Builders of control cabinets regulate heaters, transformers and chargers with two thyristors in inverse parallel. They need a small trigger board in a case that takes one command signal from a process controller and fires both thyristors at the right moment in each half cycle. The load current stays outside the unit.

A fitter mounts it on a rail or a panel, wires it, and sets a soft start and an upper limit with a screwdriver. Some rails run upright, and the unit must not creep down them. Controller and operator must be safe from the mains and from both gate circuits, which sit at mains potential and differ from each other. The cabinet supplies a two-pole control fuse of 6 A at most.

| Target or limit | Value |
|---|---|
| Yearly volume | 10,000 |
| Cost to make | 20 euros at most |
| Supply | 380 V ±10 %, 50 Hz, line to line |
| Commands | 0-10 V, 0-5 V, 1-5 V, 4-20 mA, or a 10 kohm potentiometer |
| Gate pulse | 0.2 A or more into a 3 V gate |
| Soft start | adjustable up to 45 s or more |
| Size, all included | 130 x 110 mm, 45 mm high |
| Mass | 350 g at most |
| Rail | IEC 60715, 35 x 7.5 mm, lips 1 mm thick |
| Panel | four M4 screws on 105 x 70 mm |
| Pull off the rail | holds 150 N |
| Release from the rail | by screwdriver, 30 N at most |
| Mains and gates to controls | 8 mm creepage, 3 kV test |
| Access | IP20; all wiring points and settings reached from above, cover on |
| Wires, with ferrules | 1.5 mm² mains and gates, 1 mm² controls |
| Cabinet air | -10 to 45 °C |

**Design reasoning**

**What the brief asks in numbers**

1. *Load cases.* The supply runs from 342 to 418 V, with a peak of 418 × 1.414 = 591 V. A 150 N pull at the case's centre puts 75 N on each rail flange. On an upright rail, friction must hold 0.35 × 9.81 = 3.4 N.

**Fitting 380 V under a 45 mm ceiling**

2. *One flat board.* A board on edge would be under 40 mm tall at the height limit, so the circuit would need two boards and a connector between them. The cost aim rules that out. One FR4 board, 87.5 x 85 x 1.6 mm, carries everything. The panel holes are 105 mm apart and need room for screw heads, so the foot is 115 mm wide. The hood over the board is only 95 mm wide, which leaves a ledge on each side for the panel screws.

3. *The height adds up.* The board's underside lies at 10.5 mm, so a 9.5 mm screw stays inside its boss and ends 2.6 mm above the base's underside. The sum is 10.5 + 1.6 board + 24.8 tallest part + 1.05 gap + 2.05 roof = 40 mm.

**Power and timing across the barrier**

4. *A 50 Hz transformer.* A capacitor dropper would need 0.1 / (314 × 380) = 0.84 µF and would leave the controls live. A switching supply would face 591 V DC and need a separate isolated zero-crossing detector. The transformer isolates, and its secondary also shows the zero crossings.

5. *Its size.* The board needs an estimated 0.1 A at about 10 V. An EI 38 core with an 11 mm stack has a tongue of 12.8 x 11 mm. With 10,400 turns and 95 % iron, the flux density is 380 / (4.44 × 50 × 10,400 × 134 mm²) = 1.23 T, or 1.35 T at 418 V. The coils sit side by side with a 1.2 mm partition between them.

6. *A fault that the mains fuse can't see.* The fine primary has over 9 kohm, so even a shorted secondary draws less than 418 / 9,000 = 46 mA. A 500 mA fuse never opens at that. A 115 °C thermal fuse therefore lies against the primary's flange, in series with it.

7. *Pulse transformers for the gates.* Opto-triacs would take gate power from the load circuit, and 591 V peak leaves an 800 V part little margin for spikes. Two small ring transformers isolate each gate from the controls and from the other gate. A 16 V pulse of 20 µs on 36 turns and 36 mm² gives 0.25 T, which ferrite bears.

8. *One bare strip.* Mains and gate pins lie to the rear, control pins to the front. The nearest rows are 15.1 mm apart between centres, which leaves room for pads and a copper-free strip 8 mm wide. Only the three transformers cross it. Each has two pin rows of unlike pitch, so it can't be soldered in backwards.

**Wires, screws and fingers**

9. *Terminals on opposite edges.* Six control poles at 5.08 mm pitch face the front and six mains and gate poles at 7.62 mm face the rear. The hood is 69 mm deep between them, so the screws are open to a screwdriver from above. The rear window is 0.6 to 0.75 mm wider than the terminals on each side, and a floor shuts the rest of that bay. Across both terminal rows the base's rim drops from 13.5 to 12.3 mm, 1.6 mm under the clamps' floors. At full height it would lie only 0.4 mm under them and foul ferrule collars.

10. *Settings.* Two bought trimmers with knobs stand beside the control terminals. A controller reads them, because a soft start of 45 s is long for an analogue timer.

**Holding on the rail**

11. *Fixed hooks and a sprung slider.* A spring arm moulded into the base would be cheaper, but ABS under constant load in a warm cabinet creeps and loses its grip. Two hooks hold the upper flange. An acetal latch with two steel springs takes the lower one.

12. *Spring force.* Wire of 0.4 mm on a 2.1 mm mean diameter with 16 active coils gives about 1.75 N/mm. Each spring is pressed from 15 to 12 mm, so the pair gives 10.5 N at rest, 12 N on the rail and 21 N at full travel. The clamp acts on both flange edges: 2 × 12 × 0.2 friction = 4.8 N, above the 3.4 N needed.

13. *Strength.* The pull acts about 2.6 mm beyond the 15 mm guides, so 75 N becomes 75 × (1 + 2.6/15) = 88 N at their inner ends. If only 5 mm of each 1.9 mm thick lip bears, with a 1.15 mm lever, the stress is 44 × 1.15 / 3.0 mm³ = 17 MPa. Each hook sees 37.5 × 2 / 13.5 mm³ = 6 MPa at most. The latch's nose sees 75 × 1.2 / 13 mm³ = 7 MPa. Its deck is 1.6 mm thick and overhangs the keels, so on the same 5 mm its edge sees 44 × 1.35 / 2.1 mm³ = 28 MPa, which acetal bears.

**How each family is made**

- *Base and cover:* injection moulded in flame-retardant ABS, which the cost aim favours over polycarbonate. Walls are about 1.8 mm with 1° of draft. Windows in the floor let the core form the hooks and guide lips, so the base needs no slides.
- *Latch:* injection moulded acetal, which slides well on ABS.
- *Bobbin, headers and cups:* injection moulded PBT with glass, which bears soldering at the pins. Walls are near 1 mm. Two slides form the bobbin's bore.
- *Core:* stamped 0.5 mm sheets, interleaved. *Rings:* pressed, fired and coated ferrite.
- *Coils:* machine wound. *Potting:* polyurethane, poured under vacuum into upturned cups.
- *Springs:* coiled wire. *Board:* etched, reflowed and wave soldered.
- *Bought:* terminals, trimmers, thermal fuse, solder pins, electronic parts, and eight identical 2.9 x 9.5 mm tapping screws.

**Order of assembly**

1. Wind the supply coils on the bobbin, wrap and dip-solder their ends, tape the primary and lace in the core.
2. Seat the thermal fuse and spot-weld its leads; solder's heat would open it.
3. Wind the rings, glue them on their headers and solder their ends.
4. Test all three transformers, put on the cups, pot them pins up, and test the insulation.
5. Solder everything to the board and glue the supply cup down, so that its pins don't carry its weight.
6. Press the springs into the latch and slide it in from the rail channel until its barb clicks.
7. Screw in the board, then fit the cover with four screws.
8. Test insulation, then each command with two thyristors and a lamp.

**Check against the brief**

- Volume: met; 10,000 a year is 40 on each of 250 working days, and the shaped pieces come from moulds, dies and press tools.
- Cost: not costed. One board, ABS, a base without slides and one screw size serve it, but parts and labour must be priced and summed against the 20 euros before release.
- Supply: missed above 400 V, the thermal fuse's rating, though core flux is in range at 418 V; operation at 342 V is to be tested. Above 400 V nothing else inside is sure to cut off an overheated transformer, so before release the thermal fuse must give way to one rated for at least 418 V, which may cost more and need a larger saddle. That fuse has still to be chosen and its saddle sized to it; the model has the 400 V one.
- Commands and soft start: to be tested with the firmware.
- Gate pulse: to be tested; estimated at 0.26 A at the pulse's end, warm and at 342 V.
- Size: met, 115 x 96 x 40 mm with the latch drawn out, within 130 x 110 x 45 mm.
- Mass: met by estimate, 285 g against 350 g.
- Rail and panel: met; the recess is 35.5 to 35.6 mm wide for the 35 mm rail, the slot for its 1 mm lips is 1.2 mm high, and the holes are 4.5 mm or more on 105 x 70 mm.
- Upright rail: to be tested; the 4.8 N of friction against 3.4 N rests on an assumed coefficient of 0.2.
- Pull of 150 N: met by calculation for a central pull, 28 MPa at worst in the latch and 17 MPa in the base.
- Release: to be tested; 21 N of spring force at full travel leaves 9 N for friction.
- Creepage: the pin rows allow 8 mm; to be confirmed on the finished tracks. The 3 kV test is still to be done.
- Access: met for wiring points and settings; their centres lie at least 36.3 - 34.5 = 1.8 mm outside the hood, so a 3 mm screwdriver passes. The rear gaps stop a finger. The gap beside the left trimmer is about 11 mm, so IP20 is to be tested there.
- Wires: met. The rim lies 13.9 - 12.3 = 1.6 mm under the clamps' floors at front and rear. At the front, a 1 mm² ferrule's collar, about 3.5 mm across on a 1.7 mm tube, reaches (3.5 - 1.7) / 2 = 0.9 mm below the floor, so the wire goes in straight. At the rear, a 1.5 mm² ferrule's collar, about 4.1 mm across on a 2 mm tube, reaches 1.05 mm, which also stays above the rim.
- Cabinet air: to be tested.

Three more weak spots stay open. The thermal fuse is potted, so once it opens the unit is exchanged; the buyer has still to be asked whether that will do. Only one supply line is fused inside, and the cabinet's fuse must guard the other, so that line's tracks must be sized for a 6 A fuse. The control inputs don't survive 24 V wired to them by mistake; the board must gain a current limiter and a voltage clamp at each.

design.py (build123d, millimetres) builds the pieces and their assembly, and ends with product, the parts list, where each made piece names the folder of its shop programs. Its other words: bodies: what moves as one, the first standing still; joins: how the copies of a body hold; joints: a tree, each at 0 in the pose drawn; holds_by: the pair that keeps a setting, or hand, or load; stops: copies that meet at the end of a range; followers: pushed along until they touch; springs: their two ends; order: each copy with the way it comes from, and how far; show: about six seconds of the product at work; in_place: wound, tied or threaded where it sits; yearly: how many are made in a year; spec: the ratings, loads, sizes and flows of such a product; tools: tool points with their payload; harnesses: wires and cables with their ends, holds and runs, cut to length. Part 1 of 2:

FILE: design.py
"""Single-phase thyristor trigger unit, 380 V, for a top-hat rail or a panel."""
from math import copysign, pi, radians, tan

from build123d import *


VOLTS = 380

# Case
WIDTH, DEPTH, HEIGHT = 115, 90, 40
WALL, ROOT_R, DRAFT, PIN_DRAFT, PLAY = 1.8, 0.5, 1, 0.5, 0.2
LEAN = tan(radians(DRAFT))
LEDGE_Z, SEAM_Z, CORNER_R = 10, 13.5, 1.5
COVER_W, COVER_D = 95, DEPTH - 2 * SEAM_Z * LEAN  # at the seam
BAY_W, HOOD_D, WINDOW_Z = 70, 69, 24.5  # terminal bays between the towers, and the hood between the bays
LABEL_W, LABEL_D, LABEL_SUNK = 69.5, 62, 0.5
LIP_T, LIP_H, LIP_L = 1.3, 1.5, 70  # stepped rim
PANEL_PITCH, PANEL_HOLE, PANEL_BOSS = (105, 70), 4.5, 7.5  # panel feet for M4 screws
TOWER_PITCH, COUNTERBORE = (84.8, 79.2), 6.1
POST_Z, POST_D, PEDESTAL, SEAT_T, TOWER_WALL = 23, 5.8, 8.4, 1.1, 1.35
SPRUE_AT, SPRUE_D, DIMPLE_D, DIMPLE_H = (0, 27.5), 4, 9, 0.6
SCREW_D, SCREW_L, PILOT, CLEAR_HOLE = 2.9, 9.5, 2.3, 3.2

# Foot for the IEC 60715 top-hat rail, 35 x 7.5 with lips 1 thick
CHANNEL_W, CHANNEL_Z, RAIL_SLOT = 35.6, 3.8, 1.2
HOOK_X, HOOK_L, HOOK_REACH, HOOK_LEAD = 36, 12, 2, 1.2
HOOK_Z = CHANNEL_Z - RAIL_SLOT
NOTCH_W = 31
ROOT_IN = 0.5  # hooks and guide lips run so far into their walls
GUIDE_Y, GUIDE_L, GUIDE_REACH, GUIDE_Z = -26.5, 15, 2, 1.9

# Latch, drawn closed
TAB_W, TAB_TIP_W, TAB_ROOT_Y, TAB_TIP_Y, EYE_D, EYE_Y = 11, 4.5, -45, -48, 4.2, -44
DECK_Y, NOSE_REACH = -16.9, 1.2  # the rail's lip pushes the deck 0.4 back, so that the springs clamp the rail
NOSE_L, NOSE_LAND, NOSE_ANGLE, KEEL_Z = 4.5, 0.3, 40, 0.1
SHOULDER_Y, TRAVEL, BELLY_Z, DECK_LEAD = -37, 3, 0.8, 1
NOSE_Y, STOP_Y = DECK_Y + NOSE_REACH, SHOULDER_Y - TRAVEL
LATCH_Z, DECK_Z, DECK_W = CHANNEL_Z - PLAY, GUIDE_Z + PLAY / 2, NOTCH_W - 3 * PLAY
TONGUE_W, TONGUE_L, BARB_Y, BARB_L, BARB_H = 10, 12.5, -21.5, 2.5, 0.9
SPRING_X, SPRING_D, SPRING_WIRE, SPRING_L, SPRING_FREE = 10, 2.5, 0.4, 12, 15
SPRING_Z, TROUGH_W, KEEL_W, PINCH_W, PINCH_L = 2.45, 2.9, 6, 2.48, 1

# Circuit board
BOARD_Z, BOARD_T, BOARD_D = 10.5, 1.6, 85
BOARD_TOP = BOARD_Z + BOARD_T
BOARD_LEFT, SPARE_HOLE = -32, (-28.7, -40)
BOARD_W, WING_D, END_X, BOARD_PITCH = 87.5, 60, 36.5, (79, 50)
REST_XS, REST_Y, REST_T = (-22, 22), 39.5, 1.2  # ribs under the terminal rows

# Pins, terminals, trimmers and lamps on the board; pins are (x, y) about each part's middle
PIN_D, PIN_L, PIN_OUT, PIN_HOLE = 0.8, 7.5, 3, 1
POLE_PIN, POLE_HOLE = 1, 1.3
CONTROL_PITCH, CONTROL_X, CONTROL_Y, CONTROL_H, CONTROL_BACK = 5.08, 12.7, -36.3, 10, 3.2
MAINS_PITCH, MAINS_X, MAINS_Y, MAINS_H, MAINS_BACK = 7.62, 4, 38, 12, 4.2
TERMINAL_FRONT, ENTRY_W, ENTRY_Z, CLAMP_HEAD = 4.6, 4, (0.4, 5.2), 3.4
MAINS_WINDOW = 6 * MAINS_PITCH + 1.5
# Each pole is a tapped brass tunnel; the sprung wire guard under each control screw is a flat leaf that follows it
GUARD_W, GUARD_T, GUARD_TIP, GUARD_SLOT = 2.6, 0.2, 3.7, 0.6
CONTACT_Z, TUNNEL_Z, CLAMP_D, CLAMP_PITCH, CLAMP_SEAT = (1, 6), (1.8, 4.8), 2.5, 0.45, 8.2
CLAMP_TRAVEL = CLAMP_SEAT - CONTACT_Z[1]
CLAMP_TIP = TUNNEL_Z[0] + GUARD_T + CLAMP_TRAVEL
CONTROL_DROPS = (0, 0, 0, 1.5, 1.5, 1.5)  # how far each screw is run in
TRIMMER_W, TRIMMER_H, KNOB_D, KNOB_H, TRIMMER_TURN = 9.5, 4.8, 7.6, 5.4, 280
TRIMMERS = [(-19.3, -36.3), (-9.5, -36.3)]  # soft start, limit
TRIMMER_PINS = [(-2.54, 0), (0, 2.54), (2.54, 0)]
LAMPS = [(30, -40.3), (33, -40.3)]

# Both kinds of transformer are potted on their heads; the wire is wrapped on the pins under the lugs, and the resin covers it
CUP_T, RIB_T, RESIN_SUNK, LUG_Z, LUG_W, WRAP_Z = 1, 1.1, 0.8, 2.8, 2.2, 2.1
PRIMARY_WIRE, SECONDARY_WIRE, PULSE_WIRE, FUSE_WIRE = 0.04, 0.2, 0.25, 0.5  # bare copper
SKEIN = 7  # the primary's ends are folded and twisted into so many strands, which bear wrapping and soldering
LEAD_ROOM = 1.2  # one size of room for all leads; the poured resin closes on each wire
LEAD_R, FUSE_LEAD_R = 2.2, 3  # the bow in each lead is its slack against the resin's shrinking
JOINT_L, BARE_L = 1, {"solder": 1.4, "weld": 2.2}  # a joint's stiff end, and how far from its pin's axis a lead is bare

# Supply transformer: EI 38 core, 380 V to 13.5 V off load and 9 V at 1.5 VA
SUPPLY_AT, SUPPLY_CUP, SUPPLY_PITCHES = (-21.5, 0), (42, 35.6), (10, 20, 25)
LEG, STACK = 6.4, 11
CORE_W, CORE_D = 6 * LEG, 5 * LEG
BOBBIN_T, FLANGE_T, FLANGE_H, SHELF_L, SLOT_W = 0.9, 1.1, 23, 29.6, 1
BOBBIN_L, FLANGE_W, BORE_W, BORE_H = 3 * LEG - 2 * PLAY, 4 * LEG - 2 * PLAY, 2 * LEG + 0.5, STACK + 0.5
TUBE_W, TUBE_H = BORE_W + 2 * BOBBIN_T, BORE_H + 2 * BOBBIN_T
CORE_Z, ROOF_Z, SHELF_Z = RESIN_SUNK + FLANGE_H / 2, RESIN_SUNK + FLANGE_H, -TUBE_H / 2 - 0.1
PRIMARY_L, SECONDARY_L, BUILD, TAPE_T = 9.2, 6.2, 3.6, 0.4
PRIMARY_Y, SECONDARY_Y = (BOBBIN_L - PRIMARY_L) / 2 - FLANGE_T, FLANGE_T - (BOBBIN_L - SECONDARY_L) / 2
PARTITION_T, PARTITION_Y = BOBBIN_L - 2 * FLANGE_T - PRIMARY_L - SECONDARY_L, (SECONDARY_L - PRIMARY_L) / 2
FUSE_L, FUSE_W, FUSE_T, FUSE_PITCH = 4.1, 5.2, 2, 3.6  # thermal fuse
FUSE_X, FUSE_Y, FUSE_Z = 3.8, (BOBBIN_L + FUSE_W) / 2 - 0.05, 2.8  # against the primary's flange
FUSE_KNEE, FUSE_SWING = 4, 3.5  # its leads stay straight for 3 from the seal, and the outer one swings clear of the tie pin
LUG_PITCH, TIE_L, TIE_Y = 5, 3, 12  # the tie pin joins primary and thermal fuse, and ends under the resin
START_Z, FINISH_Z, KNEE_Y = CORE_Z + SHELF_Z - 0.4, CORE_Z - TUBE_H / 2 - BUILD + 0.3, 10.5  # where the coils' ends leave and bend

# Pulse transformers: 1 to 1 on a ferrite ring, which stands on a pinned header
PULSE_AT, PULSE_PITCHES, PULSE_CUP, PULSE_H = [(11, 5), (32, 5)], (7.62, 12.7, 15.24), 20, 21.5
RING_OD, RING_ID, RING_H, WRAP = 14, 8, 12, 0.45
END_PITCH, TURN_GAPS, GAP_Z = 1.4, (0.8, 2.6), 8.5  # each winding starts and finishes side by side
HEADER_W, HEADER_Z, HEADER_HOLE, HEADER_NOTCH, STAND_H = 17.7, (4.3, 5.3), 6, (3.6, 2.4), 0.5
RING_R, RING_Z = (RING_OD + RING_ID) / 4, HEADER_Z[1] + STAND_H + 2 * WRAP + RING_H / 2


def corners(pitch_x, pitch_y):
    """Four places about the origin: front left, front right, rear left, rear right."""
    return [(i * pitch_x / 2, j * pitch_y / 2) for j in (-1, 1) for i in (-1, 1)]


def row(x, y, pitch, count):
    return [(x + (k - (count - 1) / 2) * pitch, y) for k in range(count)]


def keyed(front, rear, rows):
    """Four pins in two rows of unlike pitch, which fit the board one way only."""
    return row(0, -rows / 2, front, 2) + row(0, rows / 2, rear, 2)


def about(origin, places):
    return [(origin[0] + x, origin[1] + y) for x, y in places]


TOWERS, PANEL_HOLES, BOARD_SCREWS = corners(*TOWER_PITCH), corners(*PANEL_PITCH), corners(*BOARD_PITCH)
CONTROL_POLES, MAINS_POLES = row(CONTROL_X, CONTROL_Y, CONTROL_PITCH, 6), row(MAINS_X, MAINS_Y, MAINS_PITCH, 6)
SUPPLY_PINS, PULSE_PINS = keyed(*SUPPLY_PITCHES), keyed(*PULSE_PITCHES)
TIE_AT = (SUPPLY_PINS[2][0] + LUG_PITCH, TIE_Y)
SLOTS = keyed(SUPPLY_PITCHES[0] - LUG_PITCH, SUPPLY_PITCHES[1] - LUG_PITCH, BOBBIN_L - 2 * FLANGE_T)
HOOKS = [(x, (CHANNEL_W - HOOK_REACH) / 2) for x in (-HOOK_X, HOOK_X)]
GUIDES = row(0, GUIDE_Y, NOTCH_W - GUIDE_REACH, 2)
ROOM_W = COVER_W - 2 * (WALL + PLAY + LIP_T)

# The corners of each lead's way to its pin, about its transformer's middle
# Supply coils: each start comes from the tube and each finish from the last layer, through a slot of its own
COIL_WAYS = [[(x, y, z), (x, copysign(KNEE_Y, y), min(z, LUG_Z)), (*pin, WRAP_Z)]
             for (x, y), z, pin in zip(SLOTS, (START_Z, FINISH_Z, FINISH_Z, START_Z), (*SUPPLY_PINS[:2], TIE_AT, SUPPLY_PINS[3]))]
# Thermal fuse: the inner lead goes to the tie pin, the outer one round it to pin 3
FUSE_WAYS = [[*[(FUSE_X - FUSE_L / 2 - run, FUSE_Y + side * FUSE_PITCH / 2, FUSE_Z) for run in (0, FUSE_KNEE)], *[(*at, WRAP_Z) for at in rest]]
             for side, rest in ((-1, [TIE_AT]), (1, [(TIE_AT[0] - LUG_W / 2, TIE_AT[1] + FUSE_SWING), SUPPLY_PINS[2]]))]
# Pulse windings: the primary's ends drop through the header's front notch, the secondary's through its rear notch
PULSE_WAYS = [[*[(copysign(END_PITCH / 2, x), copysign(RING_OD / 2 + (layer - 0.5) * WRAP, y), z) for z in (RING_Z - RING_H / 2, LUG_Z)], (x, y, WRAP_Z)]
              for (x, y), layer in zip(PULSE_PINS, (1, 1, 2, 2))]


def drafted(plan, z0, z1, angle, mode=Mode.ADD, ease=0):
    """Extrudes a plan from z0 to z1 in the open part; its sides lean in by the angle, and its far edges are rounded by ease."""
    plane = Plane((0, 0, z0), z_dir=(0, 0, z1 - z0))
    for solid in extrude(Pos(0, 0, z0) * plan, abs(z1 - z0), dir=plane.z_dir, mode=Mode.PRIVATE).solids():
        if angle:
            solid = solid.draft(solid.faces().filter_by(Plane.XY, reverse=True), plane, angle)
        if ease:
            solid = solid.fillet(ease, solid.faces().sort_by(Axis(plane.origin, plane.z_dir))[-1].edges())
        add(solid, mode=mode)


def block(w, d, z0, z1, at=((0, 0),), r=0, draft=DRAFT, mode=Mode.ADD, ease=0):
    """Rectangular pads or pockets, w x d at z0."""
    with BuildSketch() as plan:
        with Locations(*at):
            RectangleRounded(w, d, r) if r else Rectangle(w, d)
    drafted(plan.sketch, z0, z1, draft, mode, ease)


def boss(d, z0, z1, at=((0, 0),), draft=PIN_DRAFT, mode=Mode.ADD):
    """Round bosses or holes, d across at z0."""
    with BuildSketch() as plan:
        with Locations(*at):
            Circle(d / 2)
    drafted(plan.sketch, z0, z1, draft, mode)


def base_hollows():
    # Cored out from below: ledges, rail channel, latch recess and post pedestals
    inner, outer = ROOM_W / 2 + WALL, WIDTH / 2 - WALL
    with BuildPart() as hollows:
        block(outer - inner, DEPTH - 2 * WALL, 0, LEDGE_Z - WALL, row(0, 0, outer + inner, 2), r=1, ease=ROOT_R)
        block(PANEL_BOSS + WALL, PANEL_BOSS, LEDGE_Z, 0, corners(PANEL_PITCH[0] + WALL, PANEL_PITCH[1]), r=3, mode=Mode.SUBTRACT)
        block(2 * WIDTH, CHANNEL_W, 0, CHANNEL_Z)
        block(NOTCH_W, DEPTH, 0, CHANNEL_Z, [(0, -DEPTH / 2)])
        block(POST_D - 1, POST_D - 0.2, 0, SEAM_Z - WALL, corners(TOWER_PITCH[0] - 1, TOWER_PITCH[1]), r=1, ease=ROOT_R)
        # The sprue's stub stays inside this dimple, clear of the panel
        boss(DIMPLE_D, 0, DIMPLE_H, [SPRUE_AT], draft=45)
        boss(SPRUE_D, DIMPLE_H, 0.1, [SPRUE_AT], mode=Mode.SUBTRACT)
    return hollows.part


def base_windows():
    # Windows in the floor, through which the tops of the hooks and guide lips are moulded
    with BuildPart() as windows:
        block(HOOK_L + 1, HOOK_REACH + 0.6, CHANNEL_Z + WALL, HOOK_Z, about((0, -0.2), HOOKS))
        block(GUIDE_REACH + 0.6, GUIDE_L + 1, CHANNEL_Z + WALL, GUIDE_Z, [(x - 0.2 * x / abs(x), y) for x, y in GUIDES])
    return windows.part


def make_base():
    roof, room_d = CHANNEL_Z + WALL, COVER_D - 2 * WALL
    with BuildPart() as base:
        # Ledges, tray and the lips that locate the cover
        block(WIDTH, DEPTH, 0, LEDGE_Z, r=CORNER_R)
        block(COVER_W + 2 * SEAM_Z * LEAN, DEPTH, 0, SEAM_Z, r=CORNER_R)
        block(ROOM_W, room_d, SEAM_Z, WALL, ease=ROOT_R, mode=Mode.SUBTRACT)
        block(LIP_T, LIP_L, SEAM_Z, SEAM_Z + LIP_H, row(0, 0, ROOM_W + LIP_T, 2))
        # The rim is lowered at both terminal rows for the wires and their ferrules
        for width, x, side in ((MAINS_WINDOW, MAINS_X, 1), (6 * CONTROL_PITCH + 1.5, CONTROL_X, -1)):
            block(width, 2 * WALL, SEAM_Z, BOARD_TOP + PLAY, [(x, side * (room_d / 2 + WALL / 2))], mode=Mode.SUBTRACT)
        # Raised floor over rail, latch and sprue
        boss(DIMPLE_D + WALL, WALL, WALL + DIMPLE_H, [SPRUE_AT], draft=45)
        block(ROOM_W + WALL, CHANNEL_W + 2 * WALL, WALL, roof)
        block(NOTCH_W + 2 * WALL, room_d / 2 + 0.5, WALL, roof, [(0, -room_d / 4)])
        # Cover posts on corner pedestals, board bosses and rests
        block(PEDESTAL, PEDESTAL, WALL, SEAM_Z, TOWERS, r=2)
        boss(POST_D + 0.2, SEAM_Z, POST_Z, TOWERS)
        boss(PILOT, POST_Z, SEAM_Z, TOWERS, mode=Mode.SUBTRACT)
        boss(POST_D + 0.4, WALL, BOARD_Z, BOARD_SCREWS)
        boss(PILOT, BOARD_Z, BOARD_TOP - SCREW_L - 0.7, BOARD_SCREWS, mode=Mode.SUBTRACT)
        rests = [(x, side * (REST_Y + room_d / 2 + 0.5) / 2) for x in REST_XS for side in (-1, 1)]
        block(REST_T, room_d / 2 + 0.5 - REST_Y, WALL, BOARD_Z, rests, draft=PIN_DRAFT)
        add(base_hollows(), mode=Mode.SUBTRACT)
        boss(PANEL_HOLE, 0, LEDGE_Z, PANEL_HOLES, draft=-PIN_DRAFT, mode=Mode.SUBTRACT)
        # Fixed hooks with a lead-in, latch guides and the wall that seats the springs
        with BuildSketch(Plane.YZ):
            root, tip = CHANNEL_W / 2 + ROOT_IN, CHANNEL_W / 2 - HOOK_REACH
            Polygon((root, 0), (root, HOOK_Z), (tip, HOOK_Z), (tip, HOOK_LEAD), (tip + HOOK_LEAD, 0), align=None)
        hook = extrude(amount=HOOK_L / 2, both=True, mode=Mode.PRIVATE)
        with Locations(*row(0, 0, 2 * HOOK_X, 2)):
            add(hook)
        block(GUIDE_REACH + ROOT_IN, GUIDE_L, GUIDE_Z, 0, row(0, GUIDE_Y, NOTCH_W - GUIDE_REACH + ROOT_IN, 2))
        seat_w = (NOTCH_W - TAB_W) / 2
        block(seat_w, WALL, CHANNEL_Z, 0, row(0, STOP_Y - WALL / 2, TAB_W + 3 * PLAY + seat_w, 2), draft=PIN_DRAFT)
        add(base_windows(), mode=Mode.SUBTRACT)
        # The latch's barb runs in this window, whose inner end is the stop at rest
        run = BARB_L + TRAVEL + 0.5
        block(TONGUE_W + 1, run, roof, CHANNEL_Z, [(0, BARB_Y - run / 2)], mode=Mode.SUBTRACT)
    return base.part


def cover_plan(inset):
    """The cover's outline at the seam, inset from the outside."""
    with BuildSketch() as plan:
        Rectangle(COVER_W - 2 * inset, COVER_D - 2 * inset)
        with GridLocations(0, HOOD_D + DEPTH / 2, 1, 2):
            Rectangle(BAY_W + 2 * min(inset, TOWER_WALL), DEPTH / 2 + 2 * inset, mode=Mode.SUBTRACT)
        if not inset:
            fillet(plan.vertices().filter_by(lambda v: abs(v.Y) > HOOD_D / 2 + 1), CORNER_R)
    return plan.sketch


def cover_room():
    """The inside of the cover with both windows."""
    with BuildPart() as room:
        drafted(cover_plan(WALL), SEAM_Z, HEIGHT - WALL - LABEL_SUNK / 2, DRAFT, ease=0.4)
        # Round screw seats, run into the outer corners
        seat = COUNTERBORE + 2 * SEAT_T
        boss(seat, HEIGHT, POST_Z, TOWERS, mode=Mode.SUBTRACT)
        block(seat, seat, HEIGHT, POST_Z, corners(TOWER_PITCH[0] + seat, TOWER_PITCH[1] + seat), draft=PIN_DRAFT, mode=Mode.SUBTRACT)
        block(BAY_W + 4 * WALL, 4 * WALL, SEAM_Z, WINDOW_Z, [(0, 2 * WALL - HOOD_D / 2 - PLAY)])
        # The rear window is barely wider than the mains terminals, which keeps fingers out
        block(MAINS_WINDOW, DEPTH - HOOD_D + 2 * WALL, SEAM_Z, WINDOW_Z, [(MAINS_X, DEPTH / 2 - WALL)])
    return room.part


def make_cover():
    with BuildPart() as cover:
        drafted(cover_plan(0), SEAM_Z, HEIGHT, DRAFT, ease=0.4)
        # A floor shuts the rear bay on both sides of the mains terminals
        bay_d = (COVER_D - HOOD_D) / 2 + WALL
        block(BAY_W + 2 * WALL, bay_d, SEAM_Z, SEAM_Z + WALL, [(0, (COVER_D - bay_d) / 2)])
        add(cover_room(), mode=Mode.SUBTRACT)
        block(LABEL_W, LABEL_D, HEIGHT, HEIGHT - LABEL_SUNK, r=0.5, mode=Mode.SUBTRACT)
        boss(COUNTERBORE, HEIGHT, POST_Z + WALL, TOWERS, mode=Mode.SUBTRACT)
        boss(CLEAR_HOLE, POST_Z + WALL, POST_Z, TOWERS, mode=Mode.SUBTRACT)
    return cover.part


def latch_troughs():
    """The springs' troughs; their inner ends pinch the closed coils, so that the springs stay in while the latch is fitted."""
    floor = SPRING_Z - SPRING_D / 2 - 0.05
    with BuildPart() as troughs:
        for width, length in ((TROUGH_W, SPRING_L - PINCH_L), (PINCH_W, SPRING_L)):
            block(width, length, LATCH_Z, floor, row(0, STOP_Y + length / 2, 2 * SPRING_X, 2))
    return troughs.part


def latch_plan(width):
    """The latch's body, so wide, with lead-ins for the guides, and the tab with its tool eye."""
    half = [(width / 2, DECK_Y), (width / 2, SHOULDER_Y + DECK_LEAD), (width / 2 - DECK_LEAD, SHOULDER_Y),
            (TAB_W / 2, SHOULDER_Y), (TAB_W / 2, TAB_ROOT_Y), (TAB_TIP_W / 2, TAB_TIP_Y)]
    with BuildSketch() as plan:
        Polygon(*[(-x, y) for x, y in half], *half[::-1], align=None)
        fillet(plan.vertices().filter_by(lambda v: v.Y < EYE_Y), 2.5)
        with Locations((0, EYE_Y)):
            Circle(EYE_D / 2, mode=Mode.SUBTRACT)
    return plan.sketch


def make_latch():
    with BuildPart() as latch:
        # Deck, whose edges ride on the guide lips, and the belly that stiffens the tab
        drafted(latch_plan(DECK_W), DECK_Z, LATCH_Z, DRAFT)
        fillet(latch.edges().group_by(Axis.Z)[-1].filter_by(lambda e: e.center().Y < SHOULDER_Y - 1), 0.5)
        drafted(latch_plan(2 * SPRING_X), DECK_Z, BELLY_Z, DRAFT)
        # Ramped nose that goes behind the rail's lip
        with BuildSketch(Plane.YZ):
            ramp = (HOOK_Z - NOSE_LAND - KEEL_Z) * tan(radians(NOSE_ANGLE))
            Polygon((NOSE_Y, HOOK_Z), (NOSE_Y - NOSE_L, HOOK_Z), (NOSE_Y - NOSE_L, KEEL_Z), (NOSE_Y - ramp, KEEL_Z), (NOSE_Y, HOOK_Z - NOSE_LAND), align=None)
        extrude(amount=SPRING_X + KEEL_W / 2, both=True)
        # Two cored keels with troughs for the springs, open toward the tab
        keel_l = DECK_Y - 1 - SHOULDER_Y
        block(KEEL_W, keel_l, DECK_Z, KEEL_Z, row(0, SHOULDER_Y + keel_l / 2, 2 * SPRING_X, 2))
        add(latch_troughs(), mode=Mode.SUBTRACT)
        block(TROUGH_W, 6, KEEL_Z, DECK_Z - PLAY, row(0, STOP_Y + SPRING_L + 4.5, 2 * SPRING_X, 2), r=1, mode=Mode.SUBTRACT)
        # Tongue whose barb snaps into the base and keeps the latch there
        block(TONGUE_W + 2, TONGUE_L + 1, 0, LATCH_Z, [(0, BARB_Y + 0.5 - TONGUE_L / 2)], draft=0, mode=Mode.SUBTRACT)
        with BuildSketch(Plane.YZ):
            root = BARB_Y - TONGUE_L
            Polygon((root, DECK_Z), (BARB_Y, DECK_Z), (BARB_Y, LATCH_Z + BARB_H), (BARB_Y - 0.5, LATCH_Z + BARB_H), (BARB_Y - BARB_L, LATCH_Z), (root, LATCH_Z), align=None)
        extrude(amount=TONGUE_W / 2, both=True)
    return latch.part


def make_spring():
    with BuildPart() as spring:
        with BuildSketch():
            Circle(SPRING_D / 2)
            Circle(SPRING_D / 2 - SPRING_WIRE, mode=Mode.SUBTRACT)
        extrude(amount=SPRING_L)
    return spring.part


# The board's corners are cut away round the cover posts
BOARD_OUTLINE = [(BOARD_LEFT, -BOARD_D / 2), (END_X, -BOARD_D / 2), (END_X, -WING_D / 2), (BOARD_W / 2, -WING_D / 2),
                 (BOARD_W / 2, WING_D / 2), (END_X, WING_D / 2), (END_X, BOARD_D / 2), (-END_X, BOARD_D / 2),
                 (-END_X, WING_D / 2), (-BOARD_W / 2, WING_D / 2), (-BOARD_W / 2, -WING_D / 2), (BOARD_LEFT, -WING_D / 2)]
COIL_PINS = about(SUPPLY_AT, SUPPLY_PINS) + [p for at in PULSE_AT for p in about(at, PULSE_PINS)]


def board_plan():
    with BuildSketch() as plan:
        Polygon(*BOARD_OUTLINE, align=None)
        fillet(plan.vertices(), 1)
    return plan.sketch


def make_board():
    with BuildPart() as board:
        extrude(board_plan(), BOARD_T)
        with Locations(*BOARD_SCREWS, SPARE_HOLE):
            Hole(CLEAR_HOLE / 2)
        with Locations(*CONTROL_POLES, *MAINS_POLES):
            Hole(POLE_HOLE / 2)
        with Locations(*COIL_PINS, *[p for at in TRIMMERS for p in about(at, TRIMMER_PINS)]):
            Hole(PIN_HOLE / 2)
    return board.part


def make_terminal(pitch, height, back):
    """Housing of a three-pole screw terminal; the wires enter from -y."""
    poles, front, step = row(0, 0, pitch, 3), -TERMINAL_FRONT, ENTRY_Z[1] + 0.6
    with BuildPart() as terminal:
        with BuildSketch(Plane.YZ):
            Polygon((front, 0), (back, 0), (back, height), (-2.4, height), (front + 0.8, step), (front, step), align=None)
        extrude(amount=1.5 * pitch, both=True)
        block(ENTRY_W, TERMINAL_FRONT, *ENTRY_Z, about((0, front / 2), poles), draft=0, mode=Mode.SUBTRACT)
        block(ENTRY_W, ENTRY_W + GUARD_SLOT, *CONTACT_Z, about((0, GUARD_SLOT / 2), poles), draft=0, mode=Mode.SUBTRACT)
        boss(CLAMP_HEAD + 0.2, CONTACT_Z[1], height, poles, draft=0, mode=Mode.SUBTRACT)
        boss(POLE_PIN, 0, CONTACT_Z[0], poles, draft=0, mode=Mode.SUBTRACT)
    return terminal.part


def make_contact():
    with BuildPart() as contact:
        block(ENTRY_W, ENTRY_W, *CONTACT_Z, draft=0)
        block(ENTRY_W - 1, ENTRY_W, *TUNNEL_Z, draft=0, mode=Mode.SUBTRACT)
        boss(CLAMP_D, TUNNEL_Z[1], CONTACT_Z[1], draft=0, mode=Mode.SUBTRACT)
        boss(POLE_PIN, -PIN_OUT, CONTACT_Z[0], draft=0)
    return contact.part


def make_guard():
    with BuildPart() as guard:
        length, faces = GUARD_TIP + (ENTRY_W + GUARD_SLOT) / 2, (CLAMP_TIP - GUARD_T, CLAMP_TIP)
        block(GUARD_W, length, *faces, [(0, length / 2 - GUARD_TIP)], draft=0)
        # Its ears run in a slot behind the contact and keep it in the pole
        block(ENTRY_W - PLAY, GUARD_SLOT - PLAY, *faces, [(0, (ENTRY_W + GUARD_SLOT) / 2)], draft=0)
    return guard.part


def make_clamp_screw():
    with BuildPart() as screw:
        boss(CLAMP_D, CLAMP_TIP, CLAMP_SEAT, draft=0)
        boss(CLAMP_HEAD, CLAMP_SEAT, CONTROL_H - 0.1, draft=0)
        fillet(screw.edges().sort_by(Axis.Z)[-1], 0.4)
        block(0.6, CLAMP_HEAD + 1, CONTROL_H - 0.9, CONTROL_H, draft=0, mode=Mode.SUBTRACT)
    return screw.part


def make_trimmer():
    with BuildPart() as trimmer:
        block(TRIMMER_W, TRIMMER_W, 0, TRIMMER_H, r=0.4, draft=0)
        block(1.4, 1, 0, TRIMMER_H - 0.8, row(0, -TRIMMER_W / 2, 2.54, 3), draft=0, mode=Mode.SUBTRACT)
        boss(3, TRIMMER_H - 2, TRIMMER_H, draft=0, mode=Mode.SUBTRACT)
        boss(PIN_D - 0.2, -PIN_OUT, 0, TRIMMER_PINS, draft=0)
    return trimmer.part


def make_knob():
    """The trimmer's rotor; its arrow, which takes a screwdriver, points along +x."""
    top = TRIMMER_H + KNOB_H
    with BuildPart() as knob:
        boss(2.9, TRIMMER_H - 2, TRIMMER_H + 0.1, draft=0)
        boss(KNOB_D, TRIMMER_H + 0.1, top, draft=3)
        fillet(knob.edges().sort_by(Axis.Z)[-1], 0.4)
        with BuildSketch(Plane.XY.offset(top)):
            Polygon((-4, -0.4), (0.8, -0.4), (0.8, -1.3), (3, 0), (0.8, 1.3), (0.8, 0.4), (-4, 0.4), align=None)
        extrude(amount=-1, mode=Mode.SUBTRACT)
    return knob.part


def make_tapping_screw():
    with BuildPart() as screw:
        with BuildSketch(Plane.XZ):
            Polygon((0, -SCREW_L), (0.3, -SCREW_L), (SCREW_D / 2, 2.3 - SCREW_L), (SCREW_D / 2, 0), (2.75, 0), (2.75, 1.4), (1.8, 2.4), (0, 2.4), align=None)
        revolve(axis=Axis.Z)
        with BuildSketch(Plane.XY.offset(2.4)):
            Rectangle(2.8, 0.7)
            Rectangle(0.7, 2.8)
        extrude(amount=-1.4, mode=Mode.SUBTRACT)
    return screw.part


def make_pin(length=PIN_L):
    with BuildPart() as pin:
        boss(PIN_D, PIN_L - PIN_OUT - length, PIN_L - PIN_OUT, draft=0)
    return pin.part


def lead_line(way, radius):
    """A lead's centre line, as it is dressed."""
    with BuildLine(mode=Mode.PRIVATE) as line:
        FilletPolyline(*way, radius=radius)
    return line.wire()


def cut_leads(ways, radius):
    """Leaves the leads' room free in the resin."""
    for way in ways:
        line = lead_line(way, radius)
        with BuildSketch(Plane(line @ 0, z_dir=line % 0)) as section:
            Circle(LEAD_ROOM / 2)
        sweep(section.sketch, line, mode=Mode.SUBTRACT)


def make_core():
    """E and I sheets, laced into the bobbin from both ends in turn, so that each sheet bridges its neighbours' joints."""
    with BuildPart() as core:
        Box(CORE_W, CORE_D, STACK)
        with GridLocations(3 * LEG, 0, 2, 1):
            Box(LEG, 3 * LEG, STACK, mode=Mode.SUBTRACT)
    return core.part


def bobbin_bore():
    """The bore for the core's tongue, drafted from both ends."""
    with BuildPart() as bore:
        block(BORE_W, BORE_H, BOBBIN_L / 2 + 0.1, 0, draft=PIN_DRAFT)
        mirror(about=Plane.XY)
    return bore.part.rotate(Axis.X, 90)


def make_bobbin():
    """Two chambers along y about the core's middle: secondary in front, primary behind."""
    end = (BOBBIN_L - FLANGE_T) / 2
    with BuildPart() as bobbin:
        block(TUBE_W, 2 * end, 0, TUBE_H / 2, draft=PIN_DRAFT)
        block(FLANGE_W, FLANGE_T, 0, FLANGE_H / 2, [(0, -end), (0, end)], draft=PIN_DRAFT)
        block(FLANGE_W, PARTITION_T, 0, FLANGE_H / 2, [(0, PARTITION_Y)], draft=PIN_DRAFT)
        mirror(about=Plane.XY)
        # A shelf under each yoke screens leads and thermal fuse from the core, and carries the pins' lugs
        reach = SHELF_L / 2 - end
        block(FLANGE_W - 1, reach, SHELF_Z, SHELF_Z + BOBBIN_T, [(0, side * (end + reach / 2)) for side in (-1, 1)], draft=0)
        lug_l = SUPPLY_PITCHES[2] / 2 + LUG_W / 2 - end
        block(LUG_W, lug_l, SHELF_Z, LUG_Z - CORE_Z, [(x, copysign(end + lug_l / 2, y)) for x, y in (*SUPPLY_PINS, TIE_AT)], draft=PIN_DRAFT)
        boss(PIN_D, LUG_Z - CORE_Z, PIN_L - PIN_OUT - CORE_Z, [*SUPPLY_PINS, TIE_AT], draft=0, mode=Mode.SUBTRACT)
        # A saddle holds the thermal fuse at the flange until it is potted; one cheek stands between its leads
        block(FUSE_L + PLAY + 2 * BOBBIN_T, LUG_W, SHELF_Z, LUG_Z - CORE_Z, [(FUSE_X, FUSE_Y)], draft=PIN_DRAFT)
        block(FUSE_L + PLAY, FUSE_PITCH, FUSE_Z + FUSE_T / 2 - CORE_Z, -CORE_Z, [(FUSE_X, FUSE_Y)], draft=-PIN_DRAFT, mode=Mode.SUBTRACT)
        # A slot beside each lug leads its wire out; each start leaves at the tube, so that it crosses no turns
        block(SLOT_W, 3 * FLANGE_T, SHELF_Z, -FLANGE_H / 2, SLOTS, draft=-PIN_DRAFT, mode=Mode.SUBTRACT)
        add(bobbin_bore(), mode=Mode.SUBTRACT)
    return bobbin.part


def coil_plan(build):
    """The outline of what is wound so deep on the bobbin's tube."""
    with BuildSketch(Plane.XZ) as plan:
        RectangleRounded(TUBE_W + 2 * build, TUBE_H + 2 * build, build) if build else Rectangle(TUBE_W, TUBE_H)
    return plan.sketch


def make_coil(length, inner=0, outer=BUILD):
    with BuildPart() as coil:
        extrude(coil_plan(outer), length / 2, both=True)
        extrude(coil_plan(inner), length / 2, both=True, mode=Mode.SUBTRACT)
    return coil.part


def make_tape():
    return make_coil(PRIMARY_L, BUILD, BUILD + TAPE_T)


def make_thermal_fuse():
    with BuildPart() as fuse:
        Box(FUSE_L, FUSE_W, FUSE_T)
    return fuse.part


def cut_rib_lines(z0, z1, draft):
    """Cuts bars along the core's outer legs and yokes, from wall to wall of the cup."""
    block(RIB_T, SUPPLY_CUP[1], z0, z1, row(0, 0, CORE_W - LEG, 2), draft=draft, mode=Mode.SUBTRACT)
    block(SUPPLY_CUP[0], RIB_T, z0, z1, [(0, side * (CORE_D - LEG) / 2) for side in (-1, 1)], draft=draft, mode=Mode.SUBTRACT)


def supply_room():
    """The inside of the cup, in which eight ribs centre the core."""
    with BuildPart() as room:
        block(SUPPLY_CUP[0] - 2 * CUP_T, SUPPLY_CUP[1] - 2 * CUP_T, 0, ROOF_Z, r=1, draft=PIN_DRAFT, ease=ROOT_R)
        cut_rib_lines(ROOF_Z, CORE_Z, PIN_DRAFT)
        block(CORE_W + 0.5, CORE_D + 0.5, 0, ROOF_Z, r=1, draft=PIN_DRAFT)
    return room.part


def make_supply_cup():
    with BuildPart() as cup:
        block(*SUPPLY_CUP, 0, ROOF_Z + CUP_T, r=2, draft=PIN_DRAFT, ease=1)
        add(supply_room(), mode=Mode.SUBTRACT)
    return cup.part


def make_supply_resin():
    # The resin also soaks into the fits and the turns
    low, high = CORE_Z - STACK / 2, CORE_Z + STACK / 2
    with BuildPart() as resin:
        add(supply_room())
        split(bisect_by=Plane.XY.offset(RESIN_SUNK))
        block(CORE_W, CORE_D, low, high, draft=0, mode=Mode.SUBTRACT)
        cut_rib_lines(CORE_Z, high, 0)
        block(FLANGE_W - 1, SHELF_L, CORE_Z + SHELF_Z + BOBBIN_T, low, draft=0, mode=Mode.SUBTRACT)
        # It fills the core's windows between the coils and the outer legs
        for y, length in ((PRIMARY_Y, PRIMARY_L), (SECONDARY_Y, SECONDARY_L)):
            block(4 * LEG, length, low - 1, high, [(0, y)], draft=0)
        with Locations((0, 0, CORE_Z)):
            add([make_bobbin(), bobbin_bore()], mode=Mode.SUBTRACT)
        for y, length, build in ((PRIMARY_Y, PRIMARY_L, BUILD + TAPE_T), (SECONDARY_Y, SECONDARY_L, BUILD)):
            extrude(Pos(0, y, CORE_Z) * coil_plan(build), (length + FLANGE_T) / 2, both=True, mode=Mode.SUBTRACT)
        with Locations((FUSE_X, FUSE_Y, FUSE_Z)):
            Box(FUSE_L + 2 * PLAY, FUSE_W, FUSE_T, mode=Mode.SUBTRACT)
        with Locations(TIE_AT):
            add(make_pin(TIE_L), mode=Mode.SUBTRACT)
        boss(PIN_D, 0, PIN_L - PIN_OUT, SUPPLY_PINS, draft=0, mode=Mode.SUBTRACT)
        cut_leads(COIL_WAYS, LEAD_R)
        cut_leads(FUSE_WAYS, FUSE_LEAD_R)
    return resin.part


def pulse_room():
    """The inside of the cup; the header rests on the ends of four ribs."""
    inner, roof = PULSE_CUP - 2 * CUP_T, PULSE_H - CUP_T
    with BuildPart() as room:
        block(inner, inner, 0, roof, r=1, draft=PIN_DRAFT, ease=ROOT_R)
        block(RIB_T, 2 * RIB_T, roof, HEADER_Z[1], corners(PULSE_PITCHES[1], inner), draft=PIN_DRAFT, mode=Mode.SUBTRACT)
    return room.part


def make_pulse_cup():
    with BuildPart() as cup:
        block(PULSE_CUP, PULSE_CUP, 0, PULSE_H, r=2, draft=PIN_DRAFT, ease=1)
        add(pulse_room(), mode=Mode.SUBTRACT)
    return cup.part


def make_pulse_header(width=HEADER_W):
    """Plate with four pin lugs. Leads and resin pass its notches and its hole; a low cross lets the resin under the ring."""
    with BuildPart() as header:
        block(width, width, *HEADER_Z, r=1, draft=0)
        boss(LUG_W, HEADER_Z[0], LUG_Z, PULSE_PINS)
        with Locations((0, 0, HEADER_Z[1])):
            with PolarLocations(0, 2, angular_range=180):
                Box(RING_OD, RIB_T, 2 * STAND_H)
            with PolarLocations(HEADER_W / 2, 4):
                Box(2 * HEADER_NOTCH[1], HEADER_NOTCH[0], 4, mode=Mode.SUBTRACT)
            Hole(HEADER_HOLE / 2)
        boss(PIN_D, LUG_Z, PIN_L - PIN_OUT, PULSE_PINS, draft=0, mode=Mode.SUBTRACT)
    return header.part


def make_ring(layers=0):
    """The ferrite ring; with layers, its outside under so many windings."""
    grow = layers * WRAP
    with BuildPart() as ring:
        with BuildSketch(Plane.XZ):
            with Locations((RING_R, RING_Z)):
                RectangleRounded((RING_OD - RING_ID) / 2 + 2 * grow, RING_H + 2 * grow, 0.5 + grow)
        revolve(axis=Axis.Z)
    return ring.part


def make_pulse_winding(layer):
    with BuildPart() as winding:
        add(make_ring(layer))
        add(make_ring(layer - 1), mode=Mode.SUBTRACT)
        # The gap between the primary's first and last turn; the secondary's turns part over it and let both ends out
        block(TURN_GAPS[layer - 1], 4 * WRAP, 0, GAP_Z, [(0, -RING_OD / 2 - WRAP)], draft=0, mode=Mode.SUBTRACT)
    return winding.part


def make_pulse_resin():
    with BuildPart() as resin:
        add(pulse_room())
        split(bisect_by=Plane.XY.offset(RESIN_SUNK))
        add([make_pulse_header(PULSE_CUP), make_ring(2)], mode=Mode.SUBTRACT)
        boss(PIN_D, 0, PIN_L - PIN_OUT, PULSE_PINS, draft=0, mode=Mode.SUBTRACT)
        cut_leads(PULSE_WAYS, LEAD_R)
    return resin.part


def on_board(at, z=0, turn=0):
    return Location((*at, BOARD_TOP + z), (0, 0, turn))

if __name__ == "__main__":
    spring, screw, pin, contact, clamp = make_spring(), make_tapping_screw(), make_pin(), make_contact(), make_clamp_screw()
    control, mains = make_terminal(CONTROL_PITCH, CONTROL_H, CONTROL_BACK), make_terminal(MAINS_PITCH, MAINS_H, MAINS_BACK)
    guard, trimmer, knob, header = make_guard(), make_trimmer(), make_knob(), make_pulse_header()
    cup, ring, inner, outer, resin = make_pulse_cup(), make_ring(), make_pulse_winding(1), make_pulse_winding(2), make_pulse_resin()
    assembly = Compound(children=[
        Location() * make_base(),  # Base-1
        Location() * make_cover(),  # Cover-1
        Location() * make_latch(),  # Latch-1
        *[Location((x, STOP_Y, SPRING_Z), (-90, 0, 0)) * spring for x in (-SPRING_X, SPRING_X)],  # Latch spring
        Location((0, 0, BOARD_Z)) * make_board(),  # Circuit board-1
        *[on_board(at) * screw for at in BOARD_SCREWS],  # Board screw
        *[Location((*at, POST_Z + WALL)) * screw for at in TOWERS],  # Cover screw
        *[on_board(at) * control for at in CONTROL_POLES[1::3]],  # Control terminal
        *[on_board(at) * contact for at in CONTROL_POLES],  # Control contact
        *[on_board(at, -drop) * clamp for at, drop in zip(CONTROL_POLES, CONTROL_DROPS)],  # Control screw
        *[on_board(at, -drop) * guard for at, drop in zip(CONTROL_POLES, CONTROL_DROPS)],  # Control guard
        *[on_board(at, turn=180) * mains for at in MAINS_POLES[1::3]],  # Mains terminal
        *[on_board(at) * contact for at in MAINS_POLES],  # Mains contact
        *[on_board(at) * clamp for at in MAINS_POLES],  # Mains screw
        *[on_board(at) * trimmer for at in TRIMMERS],  # Trimmer
        *[on_board(at, turn=90 + side * TRIMMER_TURN / 2) * knob for at, side in zip(TRIMMERS, (1, -1))],  # Trimmer knob
        on_board(SUPPLY_AT, CORE_Z) * make_bobbin(),  # Bobbin-1
        on_board(SUPPLY_AT, CORE_Z) * Pos(0, PRIMARY_Y) * make_coil(PRIMARY_L),  # Primary winding-1
        on_board(SUPPLY_AT, CORE_Z) * Pos(0, SECONDARY_Y) * make_coil(SECONDARY_L),  # Secondary winding-1
        on_board(SUPPLY_AT, CORE_Z) * Pos(0, PRIMARY_Y) * make_tape(),  # Primary tape-1
        on_board(SUPPLY_AT, FUSE_Z) * Pos(FUSE_X, FUSE_Y) * make_thermal_fuse(),  # Thermal fuse-1
        on_board(SUPPLY_AT) * Pos(*TIE_AT) * make_pin(TIE_L),  # Tie pin-1
        on_board(SUPPLY_AT, CORE_Z) * make_core(),  # Core-1
        on_board(SUPPLY_AT) * make_supply_cup(),  # Transformer cup-1
        on_board(SUPPLY_AT) * make_supply_resin(),  # Transformer potting-1
        *[on_board(at) * header for at in PULSE_AT],  # Pulse header
        *[on_board(at) * cup for at in PULSE_AT],  # Pulse cup
        *[on_board(at) * ring for at in PULSE_AT],  # Ferrite ring
        *[on_board(at) * inner for at in PULSE_AT],  # Pulse primary winding
        *[on_board(at) * outer for at in PULSE_AT],  # Pulse secondary winding
        *[on_board(at) * resin for at in PULSE_AT],  # Pulse potting
        *[on_board(at) * pin for at in COIL_PINS],  # Solder pin
    ])

CONTROL_UNIT = "PCB screw terminal, 3 poles, 5.08 pitch, 250 V 8 A"
MAINS_UNIT = "PCB screw terminal, 3 poles, 7.62 pitch, 630 V 16 A"
TRIMMER_UNIT = "cermet trimmer 10 k 0.5 W, 3/8 inch square, with knob"
CLAMP_THREAD = {"d": CLAMP_D, "pitch": CLAMP_PITCH}
CONTACT = {"material": "brass C260", "finish": "zinc steel", "threads": [{"male": False, **CLAMP_THREAD, "from": [0, 0, CONTACT_Z[1]], "to": [0, 0, TUNNEL_Z[1]]}]}
CLAMP = {"material": "cold-heading steel C10C", "finish": "zinc steel",
         "threads": [{"male": True, **CLAMP_THREAD, "from": [0, 0, CLAMP_SEAT], "to": [0, 0, CLAMP_TIP]}]}
UP = {"from": [0, 0, 1], "travel": 35}
GREY, BLUE = "#bdbcb8 plastic", "#1f4fae plastic"


def clamp_joint(kind, k, at, drop):
    turn = 360 / CLAMP_PITCH
    return {"name": f"{kind} clamp {k}", "type": "screw", "on": "frame", "moves": f"{kind} screw {k}", "at": [*at, BOARD_TOP], "axis": [0, 0, 1],
            "pitch": CLAMP_PITCH, "range": [(drop - CLAMP_TRAVEL) * turn, drop * turn]}


def terminal(kind, n):
    """The copies that make up one bought terminal block."""
    parts = ("contact", "screw", "guard") if kind == "Control" else ("contact", "screw")
    return [f"{kind} terminal-{n}", *[f"{kind} {part}-{3 * n - k}" for part in parts for k in range(3)]]


def pins(first):
    return [f"Solder pin-{first + k}" for k in range(4)]


def xyz(vector):
    return [round(v, 2) for v in vector]


def wire(d, kind, strands=1):
    return f"{strands * pi * d * d / 4:.3f} mm2 {kind}"


def harness(name, after, at, by, ways, radius, leads):
    """The leads that a transformer's own parts come with, dressed along their ways and joined to their pins.
    A lead is (its name, its part, the pin's name, the pin, net, wire, amps)."""
    ends, runs, wires = {}, [], []
    for way, (end, part, number, pin, net, size, amps) in zip(ways, leads):
        line = on_board(at) * lead_line(way, radius)
        joint, free = [1 - back / line.length for back in (BARE_L[by] - JOINT_L, BARE_L[by])]
        ends[end] = {"on": part, "by": "lead", "at": xyz(line @ 0), "out": xyz(line % 0)}
        ends[number] = {"on": pin, "by": by, "at": xyz(line @ joint), "out": xyz(-(line % joint))}
        runs.append({"via": [end, round(free * line.length, 1), *[xyz(line @ (free * k / 4)) for k in (1, 2, 3)], number], "dressed": True})
        wires.append([net, f"{end}.1", f"{number}.1", size, amps])
    return {"name": name, "after": after, "ends": ends, "runs": runs, "wires": wires}


def supply_harnesses():
    """The coils' ends are wrapped and dip-soldered first. Solder's heat would open the thermal fuse, so its sleeved leads are spot-welded afterwards."""
    low, high, sleeved = wire(SECONDARY_WIRE, "enamelled orange"), wire(PRIMARY_WIRE, "enamelled red", SKEIN), wire(FUSE_WIRE, "PTFE white")
    return [harness("T1 coils", "Primary winding-1", SUPPLY_AT, "solder", COIL_WAYS, LEAD_R, [
                ("secondary start", "Secondary winding-1", "pin 1", "Solder pin-1", "SEC", low, 0.12),
                ("secondary finish", "Secondary winding-1", "pin 2", "Solder pin-2", "AC2", low, 0.12),
                ("primary finish", "Primary winding-1", "tie pin", "Tie pin-1", "TIE", high, 0.005),
                ("primary start", "Primary winding-1", "pin 4", "Solder pin-4", "L2", high, 0.005)]),
            harness("T1 thermal fuse", "Thermal fuse-1", SUPPLY_AT, "weld", FUSE_WAYS, FUSE_LEAD_R, [
                ("inner lead", "Thermal fuse-1", "tie pin", "Tie pin-1", "TIE", sleeved, 0.005),
                ("outer lead", "Thermal fuse-1", "pin 3", "Solder pin-3", "FUSED", sleeved, 0.005)])]


def pulse_harness(n):
    """Both windings run the same way round, so pins 1 and 4, their starts, go positive together."""
    primary, secondary, pin = f"Pulse primary winding-{n}", f"Pulse secondary winding-{n}", pins(4 * n + 1)
    enamelled, triple = wire(PULSE_WIRE, "enamelled orange"), wire(PULSE_WIRE, "triple-insulated yellow")
    return harness(f"T{n + 1} coils", f"@toroid {n}", PULSE_AT[n - 1], "solder", PULSE_WAYS, LEAD_R, [
        ("primary start", primary, "pin 1", pin[0], f"FEED{n}", enamelled, 0.12),
        ("primary finish", primary, "pin 2", pin[1], f"DRIVE{n}", enamelled, 0.12),
        ("secondary finish", secondary, "pin 3", pin[2], f"K{n}", triple, 0.12),
        ("secondary start", secondary, "pin 4", pin[3], f"PULSE{n}", triple, 0.12)])


def pulse_steps(n):
    return [{"group": f"toroid {n}", "steps": [{"put": [f"Ferrite ring-{n}"]},
                                               *[{"put": [f"Pulse {side} winding-{n}"], "in_place": "wound"} for side in ("primary", "secondary")]]},
            {"group": f"pulse {n}", "steps": [{"put": pins(4 * n + 1)}, {"put": [f"Pulse header-{n}"], **UP}, {"put": [f"@toroid {n}"], **UP},
                                              {"put": [f"Pulse cup-{n}"], **UP}, {"put": [f"Pulse potting-{n}"], "in_place": "poured"}]}]


product = {
    "name": "Single-phase thyristor trigger unit",
    "yearly": 10000,
    "pieces": {
        "Base": {"folder": "base", "material": "ABS V0", "finish": GREY},
        "Cover": {"folder": "cover", "material": "ABS V0", "finish": GREY},
        "Latch": {"folder": "latch", "material": "acetal (POM)", "finish": "#d2552a plastic"},
        "Latch spring": {"folder": "latch_spring", "material": "spring steel", "finish": "steel"},
        "Circuit board": {"folder": "circuit_board", "material": "FR4", "finish": "#14602f plastic"},
        "Bobbin": {"folder": "bobbin", "material": "PBT-GF30 V0", "finish": "black plastic"},
        "Primary winding": {"folder": "primary_winding", "material": "copper winding", "finish": "copper"},
        "Secondary winding": {"folder": "secondary_winding", "material": "copper winding", "finish": "copper"},
        "Primary tape": {"folder": "primary_tape", "material": "insulation winding", "finish": "yellow plastic"},
        "Thermal fuse": {"bought": "thermal fuse 115 C 1 A 400 V, radial leads", "material": "bakelite", "finish": "black plastic"},
        "Core": {"folder": "core", "material": "electrical steel M400-50A", "finish": "steel"},
        "Transformer cup": {"folder": "transformer_cup", "material": "PBT-GF30 V0", "finish": "black plastic"},
        "Transformer potting": {"folder": "transformer_potting", "material": "cast polyurethane", "finish": "black plastic"},
        "Pulse header": {"folder": "pulse_header", "material": "PBT-GF30 V0", "finish": "black plastic"},
        "Pulse cup": {"folder": "pulse_cup", "material": "PBT-GF30 V0", "finish": "black plastic"},
        "Ferrite ring": {"folder": "ferrite_ring", "material": "ceramic ferrite MnZn", "finish": "dark grey plastic"},
        "Pulse primary winding": {"folder": "pulse_primary", "material": "copper winding", "finish": "copper"},
        "Pulse secondary winding": {"folder": "pulse_secondary", "material": "copper winding", "finish": "copper"},
        "Pulse potting": {"folder": "pulse_potting", "material": "cast polyurethane", "finish": "black plastic"},
        "Solder pin": {"bought": "tinned solder pin 0.8 x 7.5", "material": "phosphor bronze", "finish": "zinc steel"},
        "Tie pin": {"bought": "tinned solder pin 0.8 x 3", "material": "phosphor bronze", "finish": "zinc steel"},
        "Board screw": {"bought": "TAPPING 2.9x9.5"},
        "Cover screw": {"bought": "TAPPING 2.9x9.5"},
        "Control terminal": {"bought": CONTROL_UNIT, "material": "PA6 V0", "finish": BLUE},
        "Control contact": {"bought": CONTROL_UNIT, **CONTACT},
        "Control screw": {"bought": CONTROL_UNIT, **CLAMP},
        "Control guard": {"bought": CONTROL_UNIT, "material": "phosphor bronze", "finish": "chrome"},
        "Mains terminal": {"bought": MAINS_UNIT, "material": "PA6 V0", "finish": BLUE},
        "Mains contact": {"bought": MAINS_UNIT, **CONTACT},
        "Mains screw": {"bought": MAINS_UNIT, **CLAMP},
        "Trimmer": {"bought": TRIMMER_UNIT, "material": "PBT-GF30 V0", "finish": BLUE},
        "Trimmer knob": {"bought": TRIMMER_UNIT, "material": "PA6", "finish": BLUE},
    },
    "bodies": {"frame": ["Base-1"], "latch": ["Latch-1"], "soft start knob": ["Trimmer knob-1"], "limit knob": ["Trimmer knob-2"],
               **{f"{kind} screw {k}": [f"{kind} screw-{k}"] for kind in ("Control", "Mains") for k in range(1, 7)},
               **{f"Control guard {k}": [f"Control guard-{k}"] for k in range(1, 7)}},
    "joins": [
        *[[f"{kind} contact-{k}", "Circuit board-1", "solder"] for kind in ("Control", "Mains") for k in range(1, 7)],
        *[[f"Trimmer-{k}", "Circuit board-1", "solder"] for k in (1, 2)],
        *[[f"Solder pin-{k}", "Circuit board-1", "solder"] for k in range(1, 13)],
        *[[holder, p, "overmould"] for holder, first in (("Bobbin-1", 1), ("Pulse header-1", 5), ("Pulse header-2", 9)) for p in pins(first)],
        ["Bobbin-1", "Tie pin-1", "overmould"],
        # The potting resin is the glue of the next four lines
        *[[f"{part}-1", "Transformer potting-1", "glue"] for part in ("Bobbin", "Primary tape", "Secondary winding", "Thermal fuse", "Core", "Transformer cup")],
        ["Primary winding-1", "Primary tape-1", "glue"],
        *[[f"Pulse {part}-{n}", f"Pulse potting-{n}", "glue"] for n in (1, 2) for part in ("header", "cup", "secondary winding")],
        *[[f"{under}-{n}", f"{over}-{n}", "glue"] for n in (1, 2)  # the resin soaks through the turns
          for under, over in (("Ferrite ring", "Pulse primary winding"), ("Pulse primary winding", "Pulse secondary winding"))],
        *[[f"Pulse secondary winding-{n}", f"Pulse header-{n}", "glue"] for n in (1, 2)],  # a dab of epoxy, so that the ring doesn't hang on its leads before potting
        ["Transformer cup-1", "Circuit board-1", "glue"],  # takes the transformer's weight off its pins
        ["Latch-1", "Base-1", "snap"],
    ],
    "joints": [
        {"name": "release", "type": "slide", "on": "frame", "moves": "latch", "at": [0, SHOULDER_Y, DECK_Z], "axis": [0, -1, 0], "range": [0, TRAVEL]},
        {"name": "soft start", "type": "hinge", "on": "frame", "moves": "soft start knob", "at": [*TRIMMERS[0], BOARD_TOP], "axis": [0, 0, -1],
         "range": [0, TRIMMER_TURN], "holds_by": ["Trimmer knob-1", "Trimmer-1"]},
        {"name": "limit", "type": "hinge", "on": "frame", "moves": "limit knob", "at": [*TRIMMERS[1], BOARD_TOP], "axis": [0, 0, -1],
         "range": [-TRIMMER_TURN, 0], "holds_by": ["Trimmer knob-2", "Trimmer-2"]},
        *[clamp_joint("Control", k, at, drop) for k, (at, drop) in enumerate(zip(CONTROL_POLES, CONTROL_DROPS), 1)],
        *[clamp_joint("Mains", k, at, 0) for k, at in enumerate(MAINS_POLES, 1)],
        *[{"name": f"guard {k}", "type": "slide", "on": "frame", "moves": f"Control guard {k}", "at": [*at, BOARD_TOP], "axis": [0, 0, 1],
           "range": [drop - CLAMP_TRAVEL, drop]} for k, (at, drop) in enumerate(zip(CONTROL_POLES, CONTROL_DROPS), 1)],
    ],
    "stops": [{"joint": "release", "at": at, "between": ["Latch-1", "Base-1"]} for at in (0, TRAVEL)],
    "springs": [{"copy": f"Latch spring-{k}", "from": ["frame", [x, STOP_Y, SPRING_Z]], "to": ["latch", [x, STOP_Y + SPRING_L, SPRING_Z]]}
                for k, x in ((1, -SPRING_X), (2, SPRING_X))],
    "followers": [{"joint": f"guard {k}", "between": [f"Control guard-{k}", f"Control screw-{k}"], "toward": 1} for k in range(1, 7)],
    # All wires lie in the transformers, where the resin holds them; those on terminals 1 to 12 are the cabinet fitter's
    "harnesses": [*supply_harnesses(), pulse_harness(1), pulse_harness(2)],
